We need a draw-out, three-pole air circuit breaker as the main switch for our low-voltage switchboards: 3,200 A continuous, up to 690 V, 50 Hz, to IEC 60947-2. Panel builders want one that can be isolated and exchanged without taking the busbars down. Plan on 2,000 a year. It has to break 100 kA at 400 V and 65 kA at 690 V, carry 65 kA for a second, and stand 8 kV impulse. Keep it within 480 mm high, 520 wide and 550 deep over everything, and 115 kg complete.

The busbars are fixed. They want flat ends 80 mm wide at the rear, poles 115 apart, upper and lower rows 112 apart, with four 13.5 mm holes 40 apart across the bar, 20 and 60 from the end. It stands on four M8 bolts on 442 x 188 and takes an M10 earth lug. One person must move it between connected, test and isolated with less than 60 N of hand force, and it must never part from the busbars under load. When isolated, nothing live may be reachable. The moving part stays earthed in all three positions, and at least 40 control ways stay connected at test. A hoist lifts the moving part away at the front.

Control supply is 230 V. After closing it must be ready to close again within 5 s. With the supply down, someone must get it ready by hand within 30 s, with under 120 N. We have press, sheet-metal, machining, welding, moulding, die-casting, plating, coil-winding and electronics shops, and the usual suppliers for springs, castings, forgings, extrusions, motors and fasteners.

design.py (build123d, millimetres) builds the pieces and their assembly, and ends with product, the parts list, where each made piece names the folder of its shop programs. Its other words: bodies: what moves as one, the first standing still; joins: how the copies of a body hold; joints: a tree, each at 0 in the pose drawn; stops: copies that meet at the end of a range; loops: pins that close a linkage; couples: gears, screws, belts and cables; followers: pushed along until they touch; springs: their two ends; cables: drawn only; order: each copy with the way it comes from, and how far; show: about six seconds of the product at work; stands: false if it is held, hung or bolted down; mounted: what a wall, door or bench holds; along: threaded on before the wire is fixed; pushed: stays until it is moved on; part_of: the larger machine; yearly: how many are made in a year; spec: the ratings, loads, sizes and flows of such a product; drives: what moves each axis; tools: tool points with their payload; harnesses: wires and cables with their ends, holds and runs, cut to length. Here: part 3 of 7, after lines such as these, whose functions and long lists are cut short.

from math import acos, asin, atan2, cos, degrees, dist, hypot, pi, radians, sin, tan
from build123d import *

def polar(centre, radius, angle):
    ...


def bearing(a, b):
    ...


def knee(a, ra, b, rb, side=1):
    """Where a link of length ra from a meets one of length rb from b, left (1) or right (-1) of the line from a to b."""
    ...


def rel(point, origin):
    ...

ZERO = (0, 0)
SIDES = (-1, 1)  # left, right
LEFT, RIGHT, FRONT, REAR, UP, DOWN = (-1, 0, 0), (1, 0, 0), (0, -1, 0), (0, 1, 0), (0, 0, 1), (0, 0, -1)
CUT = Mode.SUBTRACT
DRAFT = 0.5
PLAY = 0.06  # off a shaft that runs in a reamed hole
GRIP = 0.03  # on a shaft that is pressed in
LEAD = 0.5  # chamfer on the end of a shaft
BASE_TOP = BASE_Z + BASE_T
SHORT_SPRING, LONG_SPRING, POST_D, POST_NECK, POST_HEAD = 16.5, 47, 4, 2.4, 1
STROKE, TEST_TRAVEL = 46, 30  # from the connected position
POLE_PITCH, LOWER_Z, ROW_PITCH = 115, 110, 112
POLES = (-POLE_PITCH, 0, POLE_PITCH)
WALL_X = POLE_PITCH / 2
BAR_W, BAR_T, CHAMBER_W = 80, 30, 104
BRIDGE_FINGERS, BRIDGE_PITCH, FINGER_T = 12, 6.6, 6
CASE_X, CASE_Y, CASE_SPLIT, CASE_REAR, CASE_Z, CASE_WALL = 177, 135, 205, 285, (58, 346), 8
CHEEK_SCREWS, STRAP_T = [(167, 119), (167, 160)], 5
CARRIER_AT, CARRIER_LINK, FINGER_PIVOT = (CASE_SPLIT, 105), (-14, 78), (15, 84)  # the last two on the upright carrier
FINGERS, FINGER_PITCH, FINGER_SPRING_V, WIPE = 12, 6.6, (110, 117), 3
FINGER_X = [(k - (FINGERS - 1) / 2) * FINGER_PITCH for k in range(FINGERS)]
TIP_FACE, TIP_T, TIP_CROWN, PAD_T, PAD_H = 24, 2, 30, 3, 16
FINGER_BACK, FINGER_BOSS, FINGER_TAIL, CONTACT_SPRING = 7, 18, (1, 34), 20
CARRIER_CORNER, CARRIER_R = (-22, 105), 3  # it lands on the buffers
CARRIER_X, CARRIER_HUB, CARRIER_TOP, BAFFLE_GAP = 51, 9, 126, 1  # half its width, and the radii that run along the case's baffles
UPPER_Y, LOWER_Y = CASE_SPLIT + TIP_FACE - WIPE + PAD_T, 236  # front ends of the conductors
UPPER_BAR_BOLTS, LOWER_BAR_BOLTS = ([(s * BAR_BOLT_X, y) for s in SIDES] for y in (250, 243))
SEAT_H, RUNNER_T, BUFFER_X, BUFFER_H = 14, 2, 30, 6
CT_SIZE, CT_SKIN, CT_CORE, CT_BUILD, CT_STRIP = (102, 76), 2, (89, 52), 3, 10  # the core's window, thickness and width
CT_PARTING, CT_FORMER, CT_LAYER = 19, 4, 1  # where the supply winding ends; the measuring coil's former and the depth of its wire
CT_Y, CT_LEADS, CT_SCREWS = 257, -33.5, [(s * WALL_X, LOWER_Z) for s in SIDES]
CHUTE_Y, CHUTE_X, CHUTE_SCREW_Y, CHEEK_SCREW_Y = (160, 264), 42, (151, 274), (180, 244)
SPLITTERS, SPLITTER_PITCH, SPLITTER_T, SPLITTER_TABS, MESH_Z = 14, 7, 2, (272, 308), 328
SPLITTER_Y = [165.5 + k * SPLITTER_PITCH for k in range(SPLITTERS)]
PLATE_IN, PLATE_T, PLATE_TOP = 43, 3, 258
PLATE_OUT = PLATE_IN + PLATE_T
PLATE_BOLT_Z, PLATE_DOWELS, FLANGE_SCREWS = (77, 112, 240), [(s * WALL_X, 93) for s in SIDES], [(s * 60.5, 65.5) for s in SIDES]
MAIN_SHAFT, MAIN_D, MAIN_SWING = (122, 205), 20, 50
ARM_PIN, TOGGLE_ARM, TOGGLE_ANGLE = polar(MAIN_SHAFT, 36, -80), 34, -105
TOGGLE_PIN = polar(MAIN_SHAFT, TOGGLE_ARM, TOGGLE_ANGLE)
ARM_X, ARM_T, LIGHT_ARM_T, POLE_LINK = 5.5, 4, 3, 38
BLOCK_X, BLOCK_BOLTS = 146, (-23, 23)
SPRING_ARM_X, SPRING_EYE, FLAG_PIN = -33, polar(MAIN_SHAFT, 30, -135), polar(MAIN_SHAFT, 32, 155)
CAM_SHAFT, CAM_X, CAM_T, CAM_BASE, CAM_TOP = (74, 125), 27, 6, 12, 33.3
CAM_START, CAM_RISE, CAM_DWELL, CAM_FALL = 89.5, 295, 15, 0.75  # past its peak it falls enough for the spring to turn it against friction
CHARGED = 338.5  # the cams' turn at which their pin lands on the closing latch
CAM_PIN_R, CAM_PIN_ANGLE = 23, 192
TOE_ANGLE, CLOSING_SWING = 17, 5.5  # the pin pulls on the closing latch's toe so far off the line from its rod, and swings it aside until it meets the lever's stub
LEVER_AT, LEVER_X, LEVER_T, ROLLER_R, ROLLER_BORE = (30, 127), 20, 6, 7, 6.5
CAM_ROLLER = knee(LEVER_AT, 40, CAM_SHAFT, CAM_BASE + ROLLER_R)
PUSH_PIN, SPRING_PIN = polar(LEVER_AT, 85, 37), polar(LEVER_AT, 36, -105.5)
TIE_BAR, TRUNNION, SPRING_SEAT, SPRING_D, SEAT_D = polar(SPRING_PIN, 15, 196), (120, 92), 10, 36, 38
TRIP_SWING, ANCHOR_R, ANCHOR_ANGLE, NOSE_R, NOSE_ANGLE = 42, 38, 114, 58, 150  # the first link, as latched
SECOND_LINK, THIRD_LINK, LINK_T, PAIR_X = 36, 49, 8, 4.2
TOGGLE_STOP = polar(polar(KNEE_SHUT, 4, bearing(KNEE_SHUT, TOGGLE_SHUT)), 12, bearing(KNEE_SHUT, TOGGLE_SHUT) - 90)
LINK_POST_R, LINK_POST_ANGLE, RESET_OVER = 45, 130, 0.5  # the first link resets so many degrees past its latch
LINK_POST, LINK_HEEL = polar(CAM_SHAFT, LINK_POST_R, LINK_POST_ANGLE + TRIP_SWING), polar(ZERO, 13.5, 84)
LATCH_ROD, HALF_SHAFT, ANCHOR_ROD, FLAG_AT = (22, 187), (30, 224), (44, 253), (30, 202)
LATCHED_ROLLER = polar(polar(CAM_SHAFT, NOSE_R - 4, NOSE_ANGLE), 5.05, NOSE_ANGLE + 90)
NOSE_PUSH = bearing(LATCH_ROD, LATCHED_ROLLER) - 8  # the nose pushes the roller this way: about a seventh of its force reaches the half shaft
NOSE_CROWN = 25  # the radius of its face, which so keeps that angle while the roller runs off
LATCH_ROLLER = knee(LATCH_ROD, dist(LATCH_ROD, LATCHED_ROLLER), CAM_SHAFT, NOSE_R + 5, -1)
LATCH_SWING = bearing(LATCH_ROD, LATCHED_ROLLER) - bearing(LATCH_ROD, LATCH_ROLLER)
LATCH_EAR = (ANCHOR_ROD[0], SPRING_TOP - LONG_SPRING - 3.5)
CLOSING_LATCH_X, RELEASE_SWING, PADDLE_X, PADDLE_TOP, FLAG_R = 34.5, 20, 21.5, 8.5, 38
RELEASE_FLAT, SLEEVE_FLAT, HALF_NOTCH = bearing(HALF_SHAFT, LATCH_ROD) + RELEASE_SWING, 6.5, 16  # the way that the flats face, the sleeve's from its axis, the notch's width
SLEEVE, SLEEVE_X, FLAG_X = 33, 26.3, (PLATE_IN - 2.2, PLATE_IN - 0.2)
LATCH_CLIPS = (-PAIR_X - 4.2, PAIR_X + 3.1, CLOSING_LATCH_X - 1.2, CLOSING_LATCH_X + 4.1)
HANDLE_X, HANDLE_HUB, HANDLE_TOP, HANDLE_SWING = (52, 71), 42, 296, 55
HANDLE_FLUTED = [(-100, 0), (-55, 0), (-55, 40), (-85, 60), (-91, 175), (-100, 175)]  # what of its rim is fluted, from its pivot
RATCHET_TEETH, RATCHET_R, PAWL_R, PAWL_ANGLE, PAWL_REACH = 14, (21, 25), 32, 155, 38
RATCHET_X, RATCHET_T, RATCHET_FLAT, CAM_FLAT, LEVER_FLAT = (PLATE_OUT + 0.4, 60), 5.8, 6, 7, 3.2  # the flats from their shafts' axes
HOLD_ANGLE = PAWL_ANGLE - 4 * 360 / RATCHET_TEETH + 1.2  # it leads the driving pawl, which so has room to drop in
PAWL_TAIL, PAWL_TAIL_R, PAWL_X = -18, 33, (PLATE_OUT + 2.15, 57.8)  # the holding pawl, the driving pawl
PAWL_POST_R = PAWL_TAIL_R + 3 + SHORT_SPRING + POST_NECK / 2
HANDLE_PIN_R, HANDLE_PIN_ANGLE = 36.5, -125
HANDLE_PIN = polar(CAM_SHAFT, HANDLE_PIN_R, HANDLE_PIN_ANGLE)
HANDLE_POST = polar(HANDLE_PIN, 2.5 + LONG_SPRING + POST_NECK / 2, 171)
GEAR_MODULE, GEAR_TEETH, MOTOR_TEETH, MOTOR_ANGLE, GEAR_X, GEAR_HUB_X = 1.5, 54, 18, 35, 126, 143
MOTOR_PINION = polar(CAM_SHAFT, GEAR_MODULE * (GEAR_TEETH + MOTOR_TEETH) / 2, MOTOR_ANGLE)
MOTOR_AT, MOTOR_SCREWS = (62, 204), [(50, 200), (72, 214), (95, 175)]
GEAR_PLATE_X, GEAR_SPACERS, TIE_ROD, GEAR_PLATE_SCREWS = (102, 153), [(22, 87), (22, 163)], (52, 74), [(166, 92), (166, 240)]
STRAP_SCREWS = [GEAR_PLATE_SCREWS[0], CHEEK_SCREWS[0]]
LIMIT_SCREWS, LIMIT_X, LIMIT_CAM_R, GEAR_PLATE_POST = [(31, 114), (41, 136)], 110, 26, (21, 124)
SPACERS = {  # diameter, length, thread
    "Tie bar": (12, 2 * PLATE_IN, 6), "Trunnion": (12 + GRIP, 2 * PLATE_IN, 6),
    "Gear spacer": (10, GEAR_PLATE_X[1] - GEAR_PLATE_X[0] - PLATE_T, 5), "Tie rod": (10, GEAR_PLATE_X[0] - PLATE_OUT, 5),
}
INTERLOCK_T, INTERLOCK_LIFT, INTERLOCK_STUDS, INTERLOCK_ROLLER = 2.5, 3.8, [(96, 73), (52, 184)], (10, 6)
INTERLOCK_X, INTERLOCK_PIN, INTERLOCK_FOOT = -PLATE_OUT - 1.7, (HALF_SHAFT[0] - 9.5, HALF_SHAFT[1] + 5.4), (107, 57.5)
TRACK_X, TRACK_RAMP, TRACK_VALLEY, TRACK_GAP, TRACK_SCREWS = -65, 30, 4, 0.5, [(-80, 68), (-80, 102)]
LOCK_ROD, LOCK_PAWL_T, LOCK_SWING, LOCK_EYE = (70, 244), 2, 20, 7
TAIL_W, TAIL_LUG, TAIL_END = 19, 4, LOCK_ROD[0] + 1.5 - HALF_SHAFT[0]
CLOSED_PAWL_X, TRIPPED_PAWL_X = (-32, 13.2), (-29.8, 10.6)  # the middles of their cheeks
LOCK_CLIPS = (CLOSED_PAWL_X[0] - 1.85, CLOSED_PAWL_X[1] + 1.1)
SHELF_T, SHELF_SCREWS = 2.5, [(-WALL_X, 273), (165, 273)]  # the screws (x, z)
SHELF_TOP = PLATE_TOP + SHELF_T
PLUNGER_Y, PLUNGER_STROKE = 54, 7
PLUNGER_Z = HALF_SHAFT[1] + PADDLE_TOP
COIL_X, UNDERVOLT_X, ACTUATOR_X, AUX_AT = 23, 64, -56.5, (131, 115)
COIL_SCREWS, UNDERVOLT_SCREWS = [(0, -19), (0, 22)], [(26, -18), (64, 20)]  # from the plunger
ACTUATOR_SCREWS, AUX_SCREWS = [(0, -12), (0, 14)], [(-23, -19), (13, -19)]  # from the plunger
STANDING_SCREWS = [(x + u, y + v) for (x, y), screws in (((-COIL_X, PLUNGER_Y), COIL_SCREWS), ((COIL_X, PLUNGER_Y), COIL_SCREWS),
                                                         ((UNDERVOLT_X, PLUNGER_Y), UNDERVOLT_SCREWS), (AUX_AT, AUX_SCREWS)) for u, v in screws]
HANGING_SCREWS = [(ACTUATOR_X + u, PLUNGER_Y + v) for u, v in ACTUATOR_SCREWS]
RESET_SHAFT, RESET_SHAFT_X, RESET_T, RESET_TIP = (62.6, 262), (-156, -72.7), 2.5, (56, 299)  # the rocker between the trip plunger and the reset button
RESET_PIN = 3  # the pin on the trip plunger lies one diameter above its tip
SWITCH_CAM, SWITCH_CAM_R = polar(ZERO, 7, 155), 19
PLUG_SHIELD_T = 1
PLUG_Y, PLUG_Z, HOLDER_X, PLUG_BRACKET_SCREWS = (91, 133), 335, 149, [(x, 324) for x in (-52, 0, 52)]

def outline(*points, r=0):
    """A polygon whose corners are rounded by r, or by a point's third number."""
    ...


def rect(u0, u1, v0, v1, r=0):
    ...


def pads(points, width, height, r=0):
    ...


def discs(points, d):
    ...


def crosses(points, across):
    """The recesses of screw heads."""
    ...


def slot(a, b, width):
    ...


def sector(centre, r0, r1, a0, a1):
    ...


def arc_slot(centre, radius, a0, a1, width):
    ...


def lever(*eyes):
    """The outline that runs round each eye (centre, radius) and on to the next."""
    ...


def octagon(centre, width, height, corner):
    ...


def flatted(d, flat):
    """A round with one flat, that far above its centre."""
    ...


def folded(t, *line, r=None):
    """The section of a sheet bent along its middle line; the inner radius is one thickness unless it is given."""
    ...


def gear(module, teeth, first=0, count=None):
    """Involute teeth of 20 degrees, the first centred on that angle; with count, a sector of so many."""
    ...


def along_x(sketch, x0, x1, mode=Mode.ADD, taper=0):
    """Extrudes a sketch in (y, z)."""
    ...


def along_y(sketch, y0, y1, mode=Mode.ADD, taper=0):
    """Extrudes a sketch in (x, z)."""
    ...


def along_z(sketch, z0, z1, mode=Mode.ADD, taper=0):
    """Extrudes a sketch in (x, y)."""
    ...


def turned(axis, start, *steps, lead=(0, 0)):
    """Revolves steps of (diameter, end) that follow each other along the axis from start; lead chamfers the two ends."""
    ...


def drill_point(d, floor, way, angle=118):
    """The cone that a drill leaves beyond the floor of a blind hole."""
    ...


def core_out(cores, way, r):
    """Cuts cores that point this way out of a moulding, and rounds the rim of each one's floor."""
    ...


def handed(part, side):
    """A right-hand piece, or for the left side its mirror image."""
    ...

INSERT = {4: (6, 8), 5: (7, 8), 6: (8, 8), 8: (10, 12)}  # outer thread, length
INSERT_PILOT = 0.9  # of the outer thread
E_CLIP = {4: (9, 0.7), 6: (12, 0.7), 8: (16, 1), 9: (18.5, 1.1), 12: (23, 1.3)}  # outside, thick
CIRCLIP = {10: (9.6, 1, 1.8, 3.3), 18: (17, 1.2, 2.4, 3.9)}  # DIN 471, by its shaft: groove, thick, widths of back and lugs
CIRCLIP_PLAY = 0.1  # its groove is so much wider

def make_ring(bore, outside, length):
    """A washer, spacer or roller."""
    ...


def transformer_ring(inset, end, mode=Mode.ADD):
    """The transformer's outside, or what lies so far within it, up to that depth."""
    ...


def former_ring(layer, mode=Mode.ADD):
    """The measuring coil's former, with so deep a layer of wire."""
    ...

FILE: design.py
def make_arc_runner():
    with BuildPart() as p:
        along_x(folded(RUNNER_T, (UPPER_Y, RUNNER_T / 2), (269, RUNNER_T / 2), (269, 83)), -BAR_W / 2, BAR_W / 2)
        along_z(discs(UPPER_BAR_BOLTS, 9), 0, RUNNER_T, CUT)
    return p.part


def make_transformer():
    """The resin that is cast round the wound core and the measuring coil."""
    with BuildPart() as p:
        transformer_ring(0, CASE_REAR - CT_Y)
        transformer_ring(CT_SKIN, CT_PARTING, CUT)
        former_ring(CT_LAYER, CUT)
        along_y(rect(-7, 7, CT_LEADS - 2.3, CT_LEADS + 4, 2), CASE_REAR - CT_Y, CT_PARTING, CUT)  # the well in which the leads are soldered
    return p.part


def make_transformer_cover():
    with BuildPart() as p:
        along_y(pads([(0, LOWER_Z)], 346, 62, 3) - pads([(x, LOWER_Z) for x in POLES], BAR_W + 2, BAR_T + 2, 2) - discs(CT_SCREWS, 4.5), 0, 2)
    return p.part


def make_carrier(bored=True):
    """Drawn upright, as when closed. It is a vane that fills the chamber's width, and its hub and its crown run along the case's baffles."""
    (front, corner), (tail, low), (u, v), x, top = CARRIER_CORNER, FINGER_TAIL, FINGER_PIVOT, CARRIER_X, CARRIER_TOP + 1
    web, face, rib = -4, 0.5, u - FINGER_BOSS / 2 - 0.1
    with BuildPart() as p:
        body = outline(polar(ZERO, CARRIER_HUB, 180), polar(ZERO, CARRIER_HUB, -10), (u + 8, v - 7, 5), (u + 8, v + 7, 5), (face, top), (front, top), (front, top - 6), (front + 5, corner + 7, 3),
                       (front, corner - 2.2, CARRIER_R), (front, 62, 3), (-CARRIER_HUB, 12))
        along_x((body & discs([ZERO], 2 * CARRIER_TOP)) + discs([ZERO], 2 * CARRIER_HUB), -x, x)
        for s in SIDES:
            along_z(outline((s * x, 0), (s * (x - 0.25), 24), (s * (x + 1), 24), (s * (x + 1), -24), (s * (x - 0.25), -24)), -10, top, CUT)
        # The fingers' tails rest on the lower rib; under a fault their bosses land on the upper one, and spare the pin
        between = along_z(outline((-40, web), (40, web), (40.3, 24), (-40.3, 24)), -10, top, Mode.PRIVATE)
        room = outline(ZERO, (0, CARRIER_HUB), (web, CARRIER_HUB + 0.1), (web, low + 1.9), (tail, low + 2), (tail, low + 10), (web, low + 10.1), (web, 55.9), (face, 56), (face, v - 4.1), (rib, v - 4),
                       (rib, v + 4), (face, v + 4.1), (face, top), (24, top), (24, -10), (0, -10))
        add(between & along_x(room - discs([ZERO], 2 * CARRIER_HUB), -x, x, Mode.PRIVATE), mode=CUT)
        along_y(rect(-5.4, 5.4, 60, 87.2), front, -4, CUT, taper=DRAFT)
        along_y(rect(-5.4, 5.4, 60, 91), front, -14.5, CUT, taper=DRAFT)
        along_y(pads([(s * 26, 75.5) for s in SIDES], 28, 16, 2) + pads([(s * 26, 92.5) for s in SIDES], 32, 9, 2), front, -5, CUT, taper=1)
        along_y(pads([(s * 26, 47) for s in SIDES], 28, 26, 2), front, web - 5, CUT, taper=1)
        along_y(discs([(at, FINGER_SPRING_V[k % 2]) for k, at in enumerate(FINGER_X)], 7.2), face, FINGER_BACK - CONTACT_SPRING, CUT, taper=DRAFT)
        if bored:
            along_x(discs([ZERO], 10.1) + discs([FINGER_PIVOT], 6) + discs([CARRIER_LINK], 8), -x, x, CUT)
    return p.part


def make_contact_finger():
    """Its tail is longer than its tip's arm, so that the force of a fault current presses the contact shut."""
    (tail, low), back, face = FINGER_TAIL, FINGER_BACK, TIP_FACE - TIP_T
    with BuildPart() as p:
        blade = outline((tail, low), (face, low), (face, 126, 2), (15, 141, 2), (back, 141, 2), (back, low + 22, 3), (tail, low + 12, 3))
        along_x(blade + discs([FINGER_PIVOT], FINGER_BOSS) - discs([FINGER_PIVOT], 6.1), -FINGER_T / 2, FINGER_T / 2)
    return p.part


def make_contact_tip(lead=0):
    """Crowned, so that it rolls on the pad as the finger rocks."""
    with BuildPart() as p:
        along_x(rect(-TIP_T, lead + 1, -6, 6) & discs([(lead - TIP_CROWN, 0)], 2 * TIP_CROWN), -FINGER_T / 2, FINGER_T / 2)
    return p.part


def make_pole_link():
    with BuildPart() as p:
        along_x(slot(ZERO, (POLE_LINK, 0), 16) - discs([ZERO, (POLE_LINK, 0)], 8.1), -5, 5)
    return p.part


def make_buffer():
    with BuildPart() as p:
        turned(Axis.Z, -BUFFER_H, (6, 0), (12, BUFFER_H), lead=(LEAD, 1))
    return p.part


def make_splitter():
    with BuildPart() as p:
        along_y(outline((-CHUTE_X, 256), (-36, 256), (0, 288, 5), (36, 256), (CHUTE_X, 256), (CHUTE_X, 324), (-CHUTE_X, 324)), 0, SPLITTER_T)
        along_y(pads([(s * CHUTE_X, z) for s in SIDES for z in SPLITTER_TABS], 6, 10), 0, SPLITTER_T)
    return p.part


def make_chute_cheek():
    """Routed, so that no charred edge bridges the splitters; the slots' round ends run on past the tabs."""
    width = SPLITTER_T + 0.2
    with BuildPart() as p:
        along_x(rect(*CHUTE_Y, 254, 345, 2), 0, 3)
        slots = [slot((y + SPLITTER_T / 2, z - 4.7), (y + SPLITTER_T / 2, z + 4.7), width) for y in SPLITTER_Y for z in SPLITTER_TABS]
        slots += [slot((y - 7.7, MESH_Z + SPLITTER_T / 2), (y + 7.7, MESH_Z + SPLITTER_T / 2), width) for y in CHEEK_SCREW_Y]
        along_x(discs([(y, CASE_Z[1] - 7) for y in CHEEK_SCREW_Y], 3.2) + slots, 0, 3, CUT)
    return p.part


def make_chute_mesh():
    with BuildPart() as p:
        along_z(rect(-CHUTE_X, CHUTE_X, *CHUTE_Y) + pads([(0, y) for y in CHEEK_SCREW_Y], 2 * CHUTE_X + 6, 16), 0, SPLITTER_T)
        along_z(pads([(20 * (k - 1.5), y + 4.5) for k in range(4) for y in SPLITTER_Y[:-1]], 16.5, 3.8, 1.5), 0, SPLITTER_T, CUT)
    return p.part


def make_chute_cap():
    with BuildPart() as p:
        along_z(rect(-54, 54, CHUTE_SCREW_Y[0] - 8, CHUTE_SCREW_Y[1] + 8, 4), 0, 5, taper=2)
        along_z(rect(-CHUTE_X, CHUTE_X, *CHUTE_Y, 2), 0, -12, taper=DRAFT)
        along_z(rect(9 - CHUTE_X, CHUTE_X - 9, CHUTE_Y[0] + 4, CHUTE_Y[1] - 4, 2), -12, 0, CUT, taper=1)
        along_z(pads([(s * 17, 172 + 10 * k) for s in SIDES for k in range(9)], 28, 5, 2), 5, 0, CUT, taper=2)
        along_z(discs([(0, y) for y in CHUTE_SCREW_Y], 5.5), 0, 5, CUT)
        along_x(discs([(y, -7) for y in CHEEK_SCREW_Y], 2.4), -CHUTE_X, CHUTE_X, CUT)
    return p.part


# ---------------------------------------------------------------- Main shaft
def make_main_shaft():
    with BuildPart() as p:
        turned(Axis.X, -BLOCK_X - 3, (16 - PLAY, -BLOCK_X + 6.2), (MAIN_D, BLOCK_X - 6.2), (16 - PLAY, BLOCK_X + 3), lead=(LEAD, LEAD))
    return p.part


def make_pole_arm():
    pins = [rel(ARM_PIN, MAIN_SHAFT), rel(TOGGLE_PIN, MAIN_SHAFT)]
    with BuildPart() as p:
        along_x(lever((pins[0], 8), (ZERO, 14), (pins[1], 8)) + outline(ZERO, *pins), 0, ARM_T)
        along_x(discs([ZERO], MAIN_D) + discs(pins, 8), 0, ARM_T, CUT)
    return p.part


def make_spring_arm():
    eye, pin = rel(SPRING_EYE, MAIN_SHAFT), rel(FLAG_PIN, MAIN_SHAFT)
    with BuildPart() as p:
        along_x(lever((eye, 5), (ZERO, 12.5), (pin, 6)) - discs([ZERO], MAIN_D) - discs([eye], 4) - discs([pin], 5), -LIGHT_ARM_T / 2, LIGHT_ARM_T / 2)
    return p.part


def make_switch_cam():
    with BuildPart() as p:
        along_x(discs([SWITCH_CAM], 2 * SWITCH_CAM_R) - discs([ZERO], MAIN_D), -LIGHT_ARM_T / 2, LIGHT_ARM_T / 2)
    return p.part


def make_shaft_bearing():
    foot = CASE_Y - MAIN_SHAFT[0]
    with BuildPart() as p:
        along_x(outline((foot, -30), (foot, 30), (foot - 8, 30), (foot - 8, 14, 3), (-14, 14, 10), (-14, -14, 10), (foot - 8, -14, 3), (foot - 8, -30)) - discs([ZERO], 16), -6, 6)
        along_y(discs([(0, z) for z in BLOCK_BOLTS], 6.6), 0, foot, CUT)
    return p.part


def make_link_pin(grip):
    """A headed pin for an E-clip; the head bears on z = 0."""
    with BuildPart() as p:
        turned(Axis.Z, -grip - 2.5, (8 - PLAY, -grip - 0.85), (6, -grip - 0.1), (8 - PLAY, 0), (11, 1.5), lead=(LEAD, 0))
    return p.part


# ---------------------------------------------------------------- Mechanism
def make_mechanism_plate(side):
    x, middle, root = (PLATE_IN, PLATE_OUT), PLATE_IN + PLATE_T / 2, CASE_Y - 7
    with BuildPart() as p:
        along_x(outline((-2, 77, 4), (44, 77, 1), (44, 66, 2), (root, 66), (root, PLATE_TOP), (12, PLATE_TOP, 3), (12, 205, 5), (-2, 170, 5)), *x)
        for span in ((66, 190), (222, 256)):
            along_z(folded(PLATE_T, (middle, root), (middle, CASE_Y - PLATE_T / 2), (67, CASE_Y - PLATE_T / 2)), *span)
        along_y(rect(54, 67, 59, 80, 4), CASE_Y - PLATE_T, CASE_Y)
        along_y(discs([(WALL_X, z) for z in PLATE_BOLT_Z], 9) + discs(PLATE_DOWELS[1:], 5.2) + discs(FLANGE_SCREWS[1:], 4.5), root, CASE_Y, CUT)
        along_y(rect(30, 61.5, 140, 165, 6) + outline((67, 172), (67, 190), (51, 190)), root, CASE_Y, CUT)
        along_x(slot(MAIN_SHAFT, polar(MAIN_SHAFT, 20, 0), MAIN_D + 0.2), *x, CUT)
        for d, points in ((18, [CAM_SHAFT, LEVER_AT]), (10, [HALF_SHAFT]), (8, [LATCH_ROD]), (6.6, [TIE_BAR, TRUNNION]), (6, [TOGGLE_STOP, ANCHOR_ROD, LOCK_ROD, FLAG_AT])):
            along_x(discs(points, d), *x, CUT)
        if side > 0:
            along_x(arc_slot(CAM_SHAFT, HANDLE_PIN_R, HANDLE_PIN_ANGLE + 0.3, HANDLE_PIN_ANGLE + HANDLE_SWING - 0.3, 5.4), *x, CUT)
            along_x(discs([HANDLE_POST, polar(CAM_SHAFT, PAWL_R, HOLD_ANGLE), polar(CAM_SHAFT, PAWL_POST_R, HOLD_ANGLE + PAWL_TAIL)], 4) + discs([TIE_ROD], 5.5), *x, CUT)
        else:
            along_x(discs(INTERLOCK_STUDS, 4) + slot(INTERLOCK_PIN, polar(INTERLOCK_PIN, INTERLOCK_LIFT, 90), 4), *x, CUT)
    return handed(p.part, side)


def make_spacer(name):
    """A round bar, tapped at both ends."""
    d, length, thread = SPACERS[name]
    with BuildPart() as p:
        turned(Axis.Z, 0, (d, length), lead=(LEAD, LEAD))
        along_z(discs([ZERO], thread), 0, 12, CUT)
        along_z(discs([ZERO], thread), length - 12, length, CUT)
    return p.part


def make_cross_rod(d=8, end_d=6, grooves=(), root=0, width=0):
    """Lies between the mechanism plates, with a spigot in each."""
    with BuildPart() as p:
        turned(Axis.X, -PLATE_OUT, (end_d - PLAY, 0.05 - PLATE_IN), (d, PLATE_IN - 0.05), (end_d - PLAY, PLATE_OUT), lead=(LEAD, LEAD))
        for x in grooves:
            along_x(discs([ZERO], d + 1) - discs([ZERO], root), x, x + width, CUT)
    return p.part


def make_latch_rod():
    """It carries the latched toggle at mid-span, so its grooves are the shallow ones of DIN 471."""
    groove, thick = CIRCLIP[10][:2]
    return make_cross_rod(10 - PLAY, 8, LATCH_CLIPS, groove, thick + CIRCLIP_PLAY)


def make_lock_rod():
    return make_cross_rod(8 - PLAY, 6, LOCK_CLIPS, 6, E_CLIP[6][1] + 0.05)


def make_charging_shaft():
    seat, clip, cam, hub = PLATE_IN - 2.2, LINK_T / 2 + 0.1, CAM_X + CAM_T + 0.1, HANDLE_X[1] + 0.2
    groove, shoulder = CIRCLIP[18][0], clip + CIRCLIP[18][1] + CIRCLIP_PLAY  # shallow DIN 471 grooves beside the first link, where the toggle bends it most
    with BuildPart() as p:
        turned(Axis.X, -PLATE_OUT - 1, (14 - PLAY, -seat), (15.5, -cam - 1.35), (12, -cam), (16 - PLAY, -CAM_X), (18 - PLAY, -shoulder), (groove, -clip), (18 - PLAY, clip),
               (groove, shoulder), (18 - PLAY, CAM_X), (16 - PLAY, cam), (12, cam + 1.35), (15.5, seat),
               (14 - PLAY, RATCHET_X[1]), (12 - PLAY, hub), (9, hub + 1.15), (12 - PLAY, GEAR_PLATE_X[1] + 4), lead=(LEAD, LEAD))
        for s in SIDES:  # flats drive the cams and the ratchet
            along_x(rect(-9, 9, CAM_FLAT - PLAY, 10), s * CAM_X, s * seat, CUT)
        along_x(rect(-9, 9, RATCHET_FLAT, 10), *RATCHET_X, CUT)
        along_y(discs([(LIMIT_X + 6, 0)], 3) + discs([(GEAR_HUB_X, 0)], 4), -7, 7, CUT)
    return p.part

def make_cam():
    """A spiral that rises, eases past its peak, and drops; as the roller runs down the drop, it turns the cam on to its start."""
    drop, steps = CAM_START - CAM_RISE - CAM_DWELL + 360, 20
    foot, brink = drop - 8, polar(ZERO, CAM_TOP - CAM_FALL, drop)
    spiral = [polar(ZERO, CAM_BASE + (CAM_TOP - CAM_BASE) * k / steps, CAM_START - CAM_RISE * k / steps) for k in range(steps + 1)]
    with BuildPart() as p:
        with BuildSketch(Plane.YZ):
            with BuildLine():
                CenterArc(ZERO, CAM_BASE, CAM_START, foot - CAM_START)
                Spline(*spiral)
                ThreePointArc(spiral[-1], polar(ZERO, CAM_TOP - CAM_FALL / 4, drop + CAM_DWELL / 2), brink)
                Line(brink, polar(ZERO, CAM_BASE, foot))
            make_face()
        extrude(amount=CAM_T)
        along_x(flatted(16, CAM_FLAT) + discs([polar(ZERO, CAM_PIN_R, CAM_PIN_ANGLE)], 6), 0, CAM_T, CUT)
    return p.part


def make_driving_lever():
    spring, roller, push = (rel(point, LEVER_AT) for point in (SPRING_PIN, CAM_ROLLER, PUSH_PIN))
    with BuildPart() as p:
        along_x(lever((spring, 9), (ZERO, 12), (push, 8)) + lever((ZERO, 11), (roller, 8), (push, 7)), 0, LEVER_T)
        along_x(discs([ZERO], 12) + discs([spring, push], 8) + discs([roller], 6), 0, LEVER_T, CUT)
    return p.part


def make_lever_stub():
    with BuildPart() as p:
        turned(Axis.Z, LEVER_X, (12, LEVER_X + LEVER_T), (16, PLATE_IN - 2.2), (14 - PLAY, PLATE_OUT), lead=(LEAD, LEAD))
    return p.part


def make_lever_pin(flag_end=False):
    """Joins the two levers; the upper one runs on to work the charge flag."""
    end = LEVER_X + LEVER_T
    with BuildPart() as p:
        turned(Axis.X, -end, (8 + GRIP, -LEVER_X), (10 - PLAY, LEVER_X), (8 + GRIP, end), *[(5, PLATE_IN - 0.2)] * flag_end, lead=(LEAD, 0.2 if flag_end else LEAD))
    return p.part


def make_roller_pin():
    with BuildPart() as p:
        turned(Axis.Z, LEVER_X, (6 + GRIP, LEVER_X + LEVER_T), (ROLLER_BORE - PLAY, CAM_X + CAM_T + 0.1), (11, CAM_X + CAM_T + 1.1), lead=(LEAD, 0))
    return p.part


def make_cam_roller():
    return make_ring(ROLLER_BORE, 2 * ROLLER_R, CAM_T + 0.8)


def make_spring_rod():
    """Its head bears on the levers' lower pin, which stands at y = 0."""
    with BuildPart() as p:
        turned(Axis.Y, 5 - PLAY / 2, (SPRING_D - 4, SPRING_SEAT), (SPRING_D - 13, SPRING_SEAT + 6), (10 - PLAY, SPRING_SEAT + 58), lead=(LEAD, LEAD))
    return p.part


def make_spring_seat():
    with BuildPart() as p:
        turned(Axis.Y, -10, (20, SPRING_SEAT - 3), (SEAT_D, SPRING_SEAT), (SPRING_D - 13, SPRING_SEAT + 50), lead=(LEAD, LEAD))
        along_y(discs([ZERO], 10), SPRING_SEAT + 0.5, SPRING_SEAT + 50, CUT)
        drill_point(9.8, (0, SPRING_SEAT + 0.5, 0), FRONT, 140)
        along_x(discs([ZERO], 12), -11, 11, CUT)
    return p.part


def make_first_link():
    """Drawn as latched: the latch's roller stands before its nose, and rides on its rim once it has tripped. A spring resets it until its tail lands on the spring seat's rim."""
    anchor, tail = polar(ZERO, ANCHOR_R, ANCHOR_ANGLE), rel((TRUNNION[0] - SPRING_SEAT + 1.5, TRUNNION[1] + SEAT_D / 2 + 4.4), CAM_SHAFT)
    crown = polar(rel(LATCHED_ROLLER, CAM_SHAFT), -NOSE_CROWN - 5.05, NOSE_PUSH)
    with BuildPart() as p:
        along_x(sector(ZERO, 10, NOSE_R, NOSE_ANGLE - TRIP_SWING - 4, NOSE_ANGLE) + lever((tail, 4), (ZERO, 10)) + lever((ZERO, 14), (anchor, 9)), -LINK_T / 2, LINK_T / 2)
        along_x(sector(ZERO, NOSE_R - 7, NOSE_R, NOSE_ANGLE, NOSE_ANGLE + 2), -LINK_T / 2, LINK_T / 2)
        along_x(arc_slot(crown, NOSE_CROWN + 5.05, NOSE_PUSH - 19, NOSE_PUSH + 8, 10.1), -LINK_T / 2, LINK_T / 2, CUT)
        along_x(discs([ZERO], 18) + discs([anchor], 8) + discs([polar(ZERO, LINK_POST_R, LINK_POST_ANGLE)], POST_D), -LINK_T / 2, LINK_T / 2, CUT)
    return p.part


def make_second_link():
    """Its heel meets the first link's post, and so ends the toggle's fold."""
    with BuildPart() as p:
        along_x(slot(ZERO, (SECOND_LINK, 0), 14), 0, 3)
        along_x(lever((ZERO, 6), (LINK_HEEL, 3)), 0, 3)
        along_x(discs([ZERO, (SECOND_LINK, 0)], 8), 0, 3, CUT)
    return p.part


def make_third_link():
    """Its back is hollow, so that it slips under the lever's pin when the breaker trips."""
    with BuildPart() as p:
        along_x(lever((ZERO, 8), ((8, -1), 7), ((34, -5.5), 6.5), ((THIRD_LINK, 0), 7)) - discs([ZERO, (THIRD_LINK, 0)], 8), -LINK_T / 2, LINK_T / 2)
    return p.part


def make_opening_latch():
    roller, ear, reach = rel(LATCH_ROLLER, LATCH_ROD), rel(LATCH_EAR, LATCH_ROD), dist(LATCH_ROD, HALF_SHAFT)
    face = bearing(LATCH_ROD, HALF_SHAFT) + degrees(asin(5 / reach)) - LATCH_SWING  # the tail's face, which rests on the half shaft when latched
    with BuildPart() as p:
        along_x(lever((roller, 6), (ZERO, 9), (ear, 3.5)), 0, 3)
        along_x(outline(ZERO, polar(ZERO, reach - 0.6, face), (*polar(ZERO, reach - 0.6, face + 6.5), 20), polar(ZERO, reach - 1.5, face + 13), polar(ZERO, 9, face + 85)), 0, 3)  # on resetting, its long ramp turns the half shaft aside by the edge of its notch
        along_x(discs([ZERO], 10) + discs([roller], 5) + discs([ear], 3), 0, 3, CUT)
    return p.part


def make_latch_roller():
    return make_ring(5 + PLAY, 10, LINK_T)


def make_closing_latch():
    """The cam's pin lands on its toe and pulls almost in line with its rod, so that little of the force reaches the closing sleeve."""
    pin, passed = (rel(polar(CAM_SHAFT, CAM_PIN_R, CAM_PIN_ANGLE + turn), LATCH_ROD) for turn in (CHARGED, 0))
    ear, stub = polar(rel(LATCH_EAR, LATCH_ROD), 1, -90), polar(ZERO, dist(LATCH_ROD, LEVER_AT), bearing(LATCH_ROD, LEVER_AT) + CLOSING_SWING)
    way, length = bearing(ZERO, pin), hypot(*passed) - 3.3
    pull = way - TOE_ANGLE
    throat, toe = (polar(polar(pin, 3, pull), reach, pull + 90) for reach in (-4.6, 1))
    tip = rel(knee(LATCH_ROD, dist(LATCH_ROD, HALF_SHAFT) - 6.8, HALF_SHAFT, 9), LATCH_ROD)
    with BuildPart() as p:
        along_x(lever((ZERO, 9), (ear, 4.5)), 0, 4)
        arm = outline(polar(ZERO, 8, way + 90), (*polar(throat, 18, CAM_PIN_ANGLE + CHARGED - 90), 10), (*throat, 2.8), toe, polar(toe, 6, way), polar(ZERO, length + 5, way - 8), polar(ZERO, 8, way - 90))
        along_x((arm & discs([ZERO], 2 * length)) - discs([stub], 16), 0, 4)
        along_x(outline(ZERO, tip, polar(ZERO, hypot(*tip), bearing(ZERO, tip) + 8), polar(ZERO, 9, bearing(ZERO, tip) + 85)), 0, 4)
        along_x(discs([ZERO], 10) + discs([ear], 3), 0, 4, CUT)
    return p.part


def make_half_shaft():
    clip, d, end = PLATE_OUT + 0.1, 10 - PLAY, 8 - PLAY
    flat = RELEASE_FLAT
    with BuildPart() as p:
        turned(Axis.X, ACTUATOR_X - 6, (end, ACTUATOR_X - 3.85), (6, ACTUATOR_X - 3.1), (end, ACTUATOR_X + 3), (d, -clip - 1.05), (8, -clip), (d, clip), (8, clip + 1.05),
               (d, UNDERVOLT_X - 3), (end, UNDERVOLT_X + 3.1), (6, UNDERVOLT_X + 3.85), (end, UNDERVOLT_X + 6), lead=(LEAD, LEAD))
        along_x(outline(polar(ZERO, 9, flat - 90), polar(ZERO, 9, flat), polar(ZERO, 9, flat + 90)), -HALF_NOTCH / 2, HALF_NOTCH / 2, CUT)  # the latch passes here once the shaft has turned
        for s, x in zip(SIDES, (ACTUATOR_X, UNDERVOLT_X)):  # flats drive the trip levers
            along_x(rect(-5, 5, LEVER_FLAT - PLAY / 2, 5), x - 3 * s, x + 6 * s, CUT)
        along_y(discs([(-PADDLE_X, 0)], 3), -6, 6, CUT)
    return p.part


def make_release_sleeve():
    """Carries a paddle. On the closing side it turns freely, and its lower flat lets the closing latch pass."""
    flat = RELEASE_FLAT
    foot = polar(ZERO, SLEEVE_FLAT, flat)
    with BuildPart() as p:
        along_x(flatted(18, PADDLE_TOP - 1.5) - discs([ZERO], 10), -SLEEVE / 2, SLEEVE / 2)
        along_x(outline(polar(foot, 9, flat - 90), polar(foot, 9, flat), polar(foot, 9, flat + 90)), -SLEEVE / 2, SLEEVE / 2, CUT)
        along_y(discs([(SLEEVE_X - PADDLE_X, 0)], 3), -10, 10, CUT)
    return p.part


def make_paddle():
    """A button pushes its upright leaf, a coil's plunger its tail; the blocking pawls catch the tail's end and its lug."""
    z, x, half = PADDLE_TOP - 0.75, PADDLE_X - 0.2, TAIL_W / 2
    with BuildPart() as p:
        along_x(folded(1.5, (-13.25, 28), (-13.25, z), (6, z)), -x, x)
        chamfer(p.edges().filter_by(Axis.Y).group_by(Axis.Z)[-1], 4)
        tail = rect(-half, half, 0, TAIL_END) + rect(-half - TAIL_LUG, 0, TAIL_END - TAIL_LUG, TAIL_END)
        along_z(tail - discs([(0, ANCHOR_ROD[0] - HALF_SHAFT[0])], 2), z - 0.75, z + 0.75)
    return p.part


def pawl_bail(cheeks, web, finger, hook):
    """What both blocking pawls have: a web before (-1) or behind (1) the rod with an eye for their spring, a finger on the left cheek and a hook on the right one."""
    t, y, (left, right) = LOCK_PAWL_T, web * (SHORT_SPRING + LOCK_PAWL_T) / 2, cheeks
    along_z(folded(t, (left, 0), (left, y), (right, y), (right, 0)), -3.5, 3.5)
    along_y(rect(-4, 4, 0, LOCK_EYE + 3.2, 2) - discs([(0, LOCK_EYE)], 2), y - t / 2, y + t / 2)
    for x, limb in ((left, finger), (right, hook)):
        along_x(discs([ZERO], 13) - rect(web * 5.2, web * 7, -7, 7) + limb, x - t / 2, x + t / 2)
    along_x(discs([ZERO], 8.1), left - t, right + t, CUT)


def make_closed_pawl():
    """The spring arm lifts its finger while the contacts are open. Once they close, its toe swings under the closing paddle's tail."""
    toe = LOCK_ROD[1] - PLUNGER_Z + 1.8
    u, v = rel(polar(FLAG_PIN, 9, 90), LOCK_ROD)
    with BuildPart() as p:
        pawl_bail(CLOSED_PAWL_X, -1, lever((ZERO, 5), ((12, -7), 3), ((u - 9, v), 3), ((u + 10, v), 3)),
                  outline((0, 5), (11, 0, 3), (11, -27, 3), (3.5, -27), (3.5, -6), (0, -6)) - sector(ZERO, 6.5, toe, -120, LOCK_SWING - 82))
    return p.part


def make_tripped_pawl():
    """Its finger rests on the opening paddle's tail. When that sinks, its toe swings under the closing paddle's lug."""
    toe = LOCK_ROD[1] - PLUNGER_Z + 1.8
    with BuildPart() as p:
        pawl_bail(TRIPPED_PAWL_X, 1, lever((ZERO, 4), ((-5, -7), 3), ((-12, PLUNGER_Z + 2.5 - LOCK_ROD[1]), 2.5)),
                  outline((0, 0), (-6, 0), (-11.5, -9, 3), (-11.5, -27, 3), (-4, -27), (-4, -6), (0, -6)) - sector(ZERO, 6.5, toe, -LOCK_SWING - 103, -60))
    return p.part


def make_trip_lever():
    with BuildPart() as p:
        along_x(outline((-8, -8, 6), (6, -8, 6), (29, 3, 1), (29, PADDLE_TOP, 1), (-8, PADDLE_TOP, 6)) - flatted(8, LEVER_FLAT), -3, 3)
    return p.part


def make_interlock_slide():
    """Its roller rides on the track, and its upper pin lifts the opening paddle."""
    lower, upper = INTERLOCK_STUDS
    with BuildPart() as p:
        along_x(lever((INTERLOCK_PIN, 4), ((INTERLOCK_PIN[0], 210), 4), ((upper[0], 210), 5), (upper, 7), ((upper[0], 110), 6.5), (polar(lower, INTERLOCK_LIFT / 2, -90), 8.5), (INTERLOCK_FOOT, 5)), -INTERLOCK_T, 0)
        along_x(discs([INTERLOCK_PIN], 3) + discs([INTERLOCK_FOOT], 5), -INTERLOCK_T, 0, CUT)
        for stud in INTERLOCK_STUDS:
            along_x(slot(polar(stud, 0.1, -90), polar(stud, INTERLOCK_LIFT + TRACK_GAP, -90), 5.7), -INTERLOCK_T, 0, CUT)
    return p.part


def make_interlock_foot():
    inner, outer = (INTERLOCK_X - TRACK_X + s * (INTERLOCK_ROLLER[1] / 2 + 0.1) for s in SIDES)
    with BuildPart() as p:
        turned(Axis.Z, 0, (5, INTERLOCK_T), (8, inner), (5 - PLAY, outer), (4, outer + 0.75), (5 - PLAY, outer + 2), lead=(LEAD, 0.3))
    return p.part


def make_interlock_roller():
    return make_ring(5, *INTERLOCK_ROLLER)


def make_interlock_track():
    """A hump lies between each two of the three positions."""
    (y, z), sole = INTERLOCK_FOOT, BASE_TOP + INTERLOCK_T / 2
    level, slope = z - INTERLOCK_ROLLER[0] / 2 - TRACK_GAP, tan(radians(TRACK_RAMP))
    with BuildPart() as p:
        along_y(folded(INTERLOCK_T, (TRACK_X, level), (TRACK_X, sole), (TRACK_X - 22, sole)), y - STROKE - 5, y + 5)
        for start, end in ((0, TEST_TRAVEL), (TEST_TRAVEL, STROKE)):
            u, half = y - (start + end) / 2, (end - start - TRACK_VALLEY) / 2
            ramp = min((INTERLOCK_LIFT + TRACK_GAP) / slope, half - 0.9)
            hump = outline((u - half, level), (u + half, level), (u + half - ramp, level + ramp * slope, 3), (u - half + ramp, level + ramp * slope, 3))
            along_x(hump, TRACK_X - INTERLOCK_T / 2, TRACK_X + INTERLOCK_T / 2)
        along_z(discs(TRACK_SCREWS, 4.5), BASE_TOP, BASE_TOP + INTERLOCK_T, CUT)
    return p.part


def flag(first):
    """What both flags have: a curved face of two fields from the angle first, its arm, and a pivot with a groove for the clip."""
    along_x(lever((polar(ZERO, FLAG_R - 3.5, 180), 3), (ZERO, 5)), *FLAG_X)
    along_x(sector(ZERO, FLAG_R - 1.9, FLAG_R, first, first + 50), FLAG_X[1], 9.5, taper=DRAFT)
    turned(Axis.X, FLAG_X[0], (5.8, PLATE_OUT + 0.1), (4, PLATE_OUT + 0.85), (5.8, PLATE_OUT + 2))
    along_x(discs([ZERO], 2.6), FLAG_X[0], PLATE_OUT - 1, CUT, taper=1)


def make_contact_flag():
    way, reach = bearing(FLAG_AT, FLAG_PIN), dist(FLAG_AT, FLAG_PIN)
    with BuildPart() as p:
        along_x(lever((ZERO, 5), (polar(ZERO, reach + 2, way), 6)) - slot(polar(ZERO, 57, way), polar(ZERO, reach + 10, way), 5.2), *FLAG_X)  # the fork for the main shaft's pin
        flag(168)
    return handed(p.part, -1)


def make_charge_flag():
    way, ear, elbow = bearing(FLAG_AT, PUSH_PIN), rel(LATCH_EAR, FLAG_AT), (9, -6)
    tip = polar(polar(rel(PUSH_PIN, FLAG_AT), 5.5, way - 90), 4, way)
    with BuildPart() as p:
        along_x(lever((ZERO, 5), (elbow, 3.5), (polar(tip, -50, way), 3), (tip, 3)), *FLAG_X)  # a spring holds this finger under the levers' pin
        along_x(lever((elbow, 3), (ear, 3.5)), *FLAG_X)
        along_x(discs([ear], 3), *FLAG_X, CUT)
        flag(143)
    return p.part


def make_ratchet(lacks=(), stock=0):
    corners = []
    for k in range(RATCHET_TEETH):
        root, tip = (polar(ZERO, r, PAWL_ANGLE + PAWL_REACH + k * 360 / RATCHET_TEETH) for r in RATCHET_R)
        corners += [root] if k in lacks else [(*root, 0.5), tip]
    with BuildPart() as p:
        along_x(outline(*corners) - flatted(14, RATCHET_FLAT + 0.03), -stock, RATCHET_T + stock)
    return p.part


def make_pawl():
    """Drawn with the ratchet's centre on -y."""
    centre, (root, tip) = (-PAWL_R, 0), RATCHET_R
    tail = polar(centre, PAWL_TAIL_R, PAWL_TAIL)
    with BuildPart() as p:
        along_x(lever((tail, 3), (ZERO, 5)), -2, 2)
        along_x(outline((4.5, 2), polar(centre, tip + 2, PAWL_REACH - 1.3), (*polar(centre, root + 0.15, PAWL_REACH - 1.3), 0.5), polar(centre, tip + 1.5, 14), (-4.5, -1)), -2, 2)
        along_x(discs([ZERO], 5.6) + discs([tail], 2.5), -2, 2, CUT)
    return p.part


def make_handle_stop_pin():
    """Its knurled end is pressed into the handle."""
    with BuildPart() as p:
        turned(Axis.Z, 0, (5 + GRIP, HANDLE_X[1] - 4 - PLATE_IN), lead=(LEAD, LEAD))
    return p.part


def make_handle():
    """A shell, open toward the mechanism; its drum hides the ratchet and the driving pawl."""
    def shape(inset):
        front, back, top = -19 + inset - CAM_SHAFT[0], -3 - inset - CAM_SHAFT[0], HANDLE_TOP - inset - CAM_SHAFT[1]
        r = HANDLE_HUB - inset
        return discs([ZERO], 2 * r) + outline((front, top, 2), (front, 55 + inset / 3, 50 - inset), polar(ZERO, r - 0.2, 216), polar(ZERO, r - 0.2, 64), (back, 80 - inset / 2, 14 + inset), (back, top, 2))

    x0, x1 = HANDLE_X
    pawl, post, pin = polar(ZERO, PAWL_R, PAWL_ANGLE), polar(ZERO, PAWL_POST_R, PAWL_ANGLE + PAWL_TAIL), rel(HANDLE_PIN, CAM_SHAFT)
    with BuildPart() as p:
        along_x(shape(0), x0, x1, taper=DRAFT)
        core_out(along_x(shape(3), x0, x1 - 3, Mode.PRIVATE, DRAFT), RIGHT, 1)
        flutes = (shape(-1) - shape(0.6)) & outline(*HANDLE_FLUTED)
        for k in range(4):
            along_x(flutes, x0 + 3.2 + 3.8 * k, x0 + 4.4 + 3.8 * k, CUT)
        along_x(discs([ZERO], 18.5), x1 - 3, RATCHET_X[1] + 0.2, taper=DRAFT)
        along_x(discs([pawl], 11) + discs([post], 9), x1 - 3, PAWL_X[1] + 2.15, taper=DRAFT)
        along_x(slot(pin, polar(pin, 5, HANDLE_PIN_ANGLE), 10) & shape(2), x1 - 3, x0, taper=DRAFT)
        along_x(discs([ZERO], 12.3), x1, RATCHET_X[1], CUT, taper=DRAFT)
        along_x(discs([pawl], INSERT_PILOT * INSERT[4][0]), PAWL_X[1] + 2.15, x1 - 3, CUT, taper=DRAFT)
        along_x(discs([post], POST_D) + discs([pin], 5), x0, x1 - 3, CUT)
        for d, at in ((4.8, pin), (3.8, post)):
            drill_point(d, (x1 - 3, *at), RIGHT)
    return p.part


# ---------------------------------------------------------------- Motor drive
def make_inner_gear_plate():
    with BuildPart() as p:
        along_x(outline((14, 78), (44, 78), (44, 66), (62, 66), (96, 110), (96, 140), (50, 171), (14, 171), r=3), 0, PLATE_T)
        along_x(discs([CAM_SHAFT], 16) + discs([*GEAR_SPACERS, TIE_ROD], 5.5) + discs(LIMIT_SCREWS, 3), 0, PLATE_T, CUT)
    return p.part


def make_outer_gear_plate():
    x, root = GEAR_PLATE_X[1], CASE_Y - 7
    with BuildPart() as p:
        along_x(outline((14, 78, 3), (root, 78), (root, PLATE_TOP), (14, PLATE_TOP, 3)), x, x + PLATE_T)
        for _, z in GEAR_PLATE_SCREWS:
            along_z(folded(PLATE_T, (x + PLATE_T / 2, root), (x + PLATE_T / 2, CASE_Y - PLATE_T / 2), (174, CASE_Y - PLATE_T / 2)), z - 12, z + 12)
        along_y(discs(GEAR_PLATE_SCREWS, 5.5), root, CASE_Y, CUT)
        along_x(discs([CAM_SHAFT], 16) + discs(GEAR_SPACERS + MOTOR_SCREWS, 5.5) + discs([GEAR_PLATE_POST], POST_D), x, x + PLATE_T, CUT)
    return p.part


def make_earth_strap():
    """Bonds the motor's plate, and through it the mechanism, to the right cheek."""
    with BuildPart() as p:
        along_y(slot(*STRAP_SCREWS, 14) - discs(STRAP_SCREWS, 5.5), -STRAP_T, 0)
    return p.part


def make_charging_gear():
    with BuildPart() as p:
        along_x(gear(GEAR_MODULE, GEAR_TEETH, MOTOR_ANGLE), 0, 12)
        along_x(discs([ZERO], 24), 12, 22)
        along_x(discs([ZERO], 12), 0, 22, CUT)
        along_y(discs([(GEAR_HUB_X - GEAR_X, 0)], 4), -13, 13, CUT)
    return p.part


def make_limit_cam(bored=True):
    """Its hollow lets the limit switch stop the motor at full charge."""
    with BuildPart() as p:
        along_x(discs([ZERO], 2 * LIMIT_CAM_R) - discs([polar(ZERO, LIMIT_CAM_R + 38.5, 180 - CHARGED)], 80), -1.4, 1.4)
        along_x(discs([ZERO], 18), 1.4, 11, taper=1)
        along_x(discs([ZERO], 12.25), -1.4, 11, CUT, taper=DRAFT)
        if bored:
            along_y(discs([(6, 0)], 3), -11, 11, CUT)
    return p.part


def make_motor_case():
    """An open-frame universal motor on a flat gearbox."""
    x, stack, (y, z) = GEAR_PLATE_X[1], (101, 123), MOTOR_AT
    with BuildPart() as p:
        along_x(lever((MOTOR_AT, 22), (MOTOR_PINION, 14)), x - 12, x)
        along_x(discs([MOTOR_AT], 26), 79, x - 12)  # the armature
        along_x(pads([MOTOR_AT], 44, 56, 8), *stack)
        along_z(rect(77, x - 9, y - 20, y + 20, 5) - rect(79.5, x - 12, y - 18, y + 18, 3), z - 11, z + 11)  # the bearing straps
        for s in SIDES:  # the field coils
            with BuildPart(mode=Mode.PRIVATE) as coil:
                along_z(rect(stack[0] - 14, stack[1] + 14, y - 17, y + 17, 13) - rect(stack[0] - 3, stack[1] + 3, y - 6, y + 6, 2), z + s * 13.5, z + s * 27)
                fillet(coil.edges().filter_by(Plane.XY), 5)
            add(coil.part)
        along_z(discs([(85, y)], 12), z - 22, z + 22)  # the brush holders
        along_x(discs([(y + s * 21, z) for s in SIDES], 5), stack[0] - 5, x - 12)  # the tie screws
        along_x(discs(MOTOR_SCREWS, 5), x - 9, x, CUT)
        along_x(discs([MOTOR_PINION], 10), x - 12, x - 2, CUT)
    return p.part


def make_motor_pinion():
    with BuildPart() as p:
        along_x(gear(GEAR_MODULE, MOTOR_TEETH, MOTOR_ANGLE + 180 + 180 / MOTOR_TEETH), 0, 13)
        along_x(discs([ZERO], 10 - PLAY), 13, GEAR_PLATE_X[1] - 2.1 - GEAR_X)
    return p.part


def make_limit_switch():
    with BuildPart() as p:
        along_x(pads([(36, CAM_SHAFT[1])], 16, 28, 2) - discs(LIMIT_SCREWS, 3.2), -5, 5)
        along_y(discs([(0, CAM_SHAFT[1])], 3.1), 38, 44, CUT)
    return p.part


# ---------------------------------------------------------------- Releases and switches; each has its plunger on its z axis
def make_shelf():
    z = PLATE_TOP + SHELF_T / 2
    plungers = [(x, PLUNGER_Y) for x in (-COIL_X, COIL_X, UNDERVOLT_X)]
    with BuildPart() as p:
        along_x(folded(SHELF_T, (28, z), (CASE_Y - SHELF_T / 2, z), (CASE_Y - SHELF_T / 2, 282)), -66, 172)
        along_z(rect(GEAR_PLATE_X[1] + PLATE_T, 180, 20, 122, 3), PLATE_TOP, SHELF_TOP, CUT)
        along_z(discs([*plungers, AUX_AT], 8) + discs(STANDING_SCREWS + HANGING_SCREWS, 4.5), PLATE_TOP, SHELF_TOP, CUT)
        along_y(discs(SHELF_SCREWS, 5.5), CASE_Y - SHELF_T, CASE_Y, CUT)
    return p.part


def make_release_coil():
    screws = [(s * 15.5, y) for s in SIDES for y in (-18, 22)]
    with BuildPart() as p:
        along_z(rect(-21.5, 21.5, -24, 28, 3), 0, 55)
        fillet(p.edges().group_by(Axis.Z)[-1], 1)
        along_y(rect(-14.5, 14.5, 6, 50, 1.5), -24, -23.7, CUT)  # the label's bed
        along_z(rect(-20, 20, -22.5, 26.5, 2), 55, 57.5)  # the yoke
        along_z(discs([ZERO], 18) + discs(screws, 7), 57.5, 60.5)
        fillet(p.edges().group_by(Axis.Z)[-1], 1.2)
        along_z(crosses(screws, 4) + discs([ZERO], 8), 59, 60.5, CUT)
        along_z(discs([ZERO], 6.1), 0, 30, CUT)
        along_z(discs(COIL_SCREWS, 4), 0, 8, CUT)
    return p.part


def make_undervoltage_release():
    with BuildPart() as p:
        along_y(rect(-14, 18, 0, 49, 1), -22, 26)
        along_y(rect(17, 73, 0, 48, 3), -24, 26)
        along_y(rect(20, 70, 3, 45, 2), -24, -23.8, CUT)  # the label's bed
        along_y(pads([(43, 37)], 18, 7), -24, -22.5, CUT)
        along_y(pads([(36.75 + 2.5 * k, 38) for k in range(6)], 1.4, 2.5), -23.8, -22.5)  # the delay switches
        along_z(discs([ZERO], 6.1), 0, 30, CUT)
        along_z(discs(UNDERVOLT_SCREWS, 4), 0, 8, CUT)
    return p.part


def make_trip_actuator():
    pin = (0, PLUNGER_Z + RESET_PIN - PLATE_TOP)
    with BuildPart() as p:
        along_z(rect(-8.5, 8.5, -18, 22, 2) - discs([ZERO], 6.1), -20, 0)
        along_z(discs(ACTUATOR_SCREWS, 4), -8, 0, CUT)
        along_x(rect(-6, 6, pin[1] - PLUNGER_STROKE - 4, -19, 1) - slot(pin, polar(pin, PLUNGER_STROKE, -90), RESET_PIN + 0.2), -8.5, -7)  # guides the plunger's pin
    return p.part


def make_trip_plunger():
    """Once fired it stays out, and holds the breaker tripped until the reset button lifts it back onto its magnet."""
    with BuildPart() as p:
        turned(Axis.Z, 0, (6, PLATE_TOP - 0.1 - PLUNGER_Z), lead=(LEAD, LEAD))
        along_x(discs([(0, RESET_PIN)], RESET_PIN), 0, RESET_SHAFT_X[1] + 0.2 - ACTUATOR_X)
    return p.part


def make_reset_shaft():
    """Lies in the seam of the trip unit's housing, whose right wall stands between its clip and its lever."""
    start, end = RESET_SHAFT_X
    with BuildPart() as p:
        turned(Axis.X, start, (5, end - 3.85), (4, end - 3.1), (5, end + RESET_T), lead=(0.3, 0.3))
    return p.part


def make_reset_arm():
    """Stands in the trip unit's window, behind the reset button."""
    with BuildPart() as p:
        along_x(lever((ZERO, 5), (rel(RESET_TIP, RESET_SHAFT), 4)) - discs([ZERO], 5), -RESET_T / 2, RESET_T / 2)
    return p.part


def make_reset_lever():
    """The trip plunger's pin lies on its ramp. It is welded to the shaft's end, on its outer face only."""
    touch = polar(rel((PLUNGER_Y, PLUNGER_Z + RESET_PIN), RESET_SHAFT), RESET_PIN / 2 + 3, -48)
    with BuildPart() as p:
        along_x(lever((ZERO, 5), (polar(touch, 6, 42), 3), (polar(touch, -10, 42), 3)) - discs([ZERO], 5), 0, RESET_T)
    return p.part


def make_auxiliary_switch():
    terminals = [(x, 11 + 16 * k) for x in (-22, 14) for k in range(4)]
    with BuildPart() as p:
        along_y(octagon((-4, 35), 56, 70, 4), -29, 13)
        along_y(pads(terminals, 24, 13, 1), -29, -24, CUT)
        along_y(pads(terminals, 9, 9, 1), -25, -24)  # the clamps
        along_y(discs(terminals, 7), -27.5, -25)
        along_y(crosses(terminals, 5), -27.5, -26, CUT)
        along_y(rect(-9, 1, 0, 72), -30.5, 13)  # the strap round its four decks
        along_z(discs([ZERO], 6.1), 0, 30, CUT)
        along_z(discs(AUX_SCREWS, 4), 0, 8, CUT)
    return p.part


# ---------------------------------------------------------------- Secondary contacts
def make_plug_bracket():
    back = CASE_Y - PLUG_SHIELD_T
    with BuildPart() as p:
        along_x(folded(2, (PLUG_Y[0], PLUG_Z - 1), (back - 1, PLUG_Z - 1), (back - 1, 318)), -59, 120)
        along_z(rect(-160, 160, PLUG_Y[0], back - 6, 2), PLUG_Z - 2, PLUG_Z)
        along_z(discs([(s * HOLDER_X, sum(PLUG_Y) / 2) for s in SIDES], 4), PLUG_Z - 2, PLUG_Z, CUT)
        along_y(discs(PLUG_BRACKET_SCREWS, 4.5), back - 2, back, CUT)
    return p.part
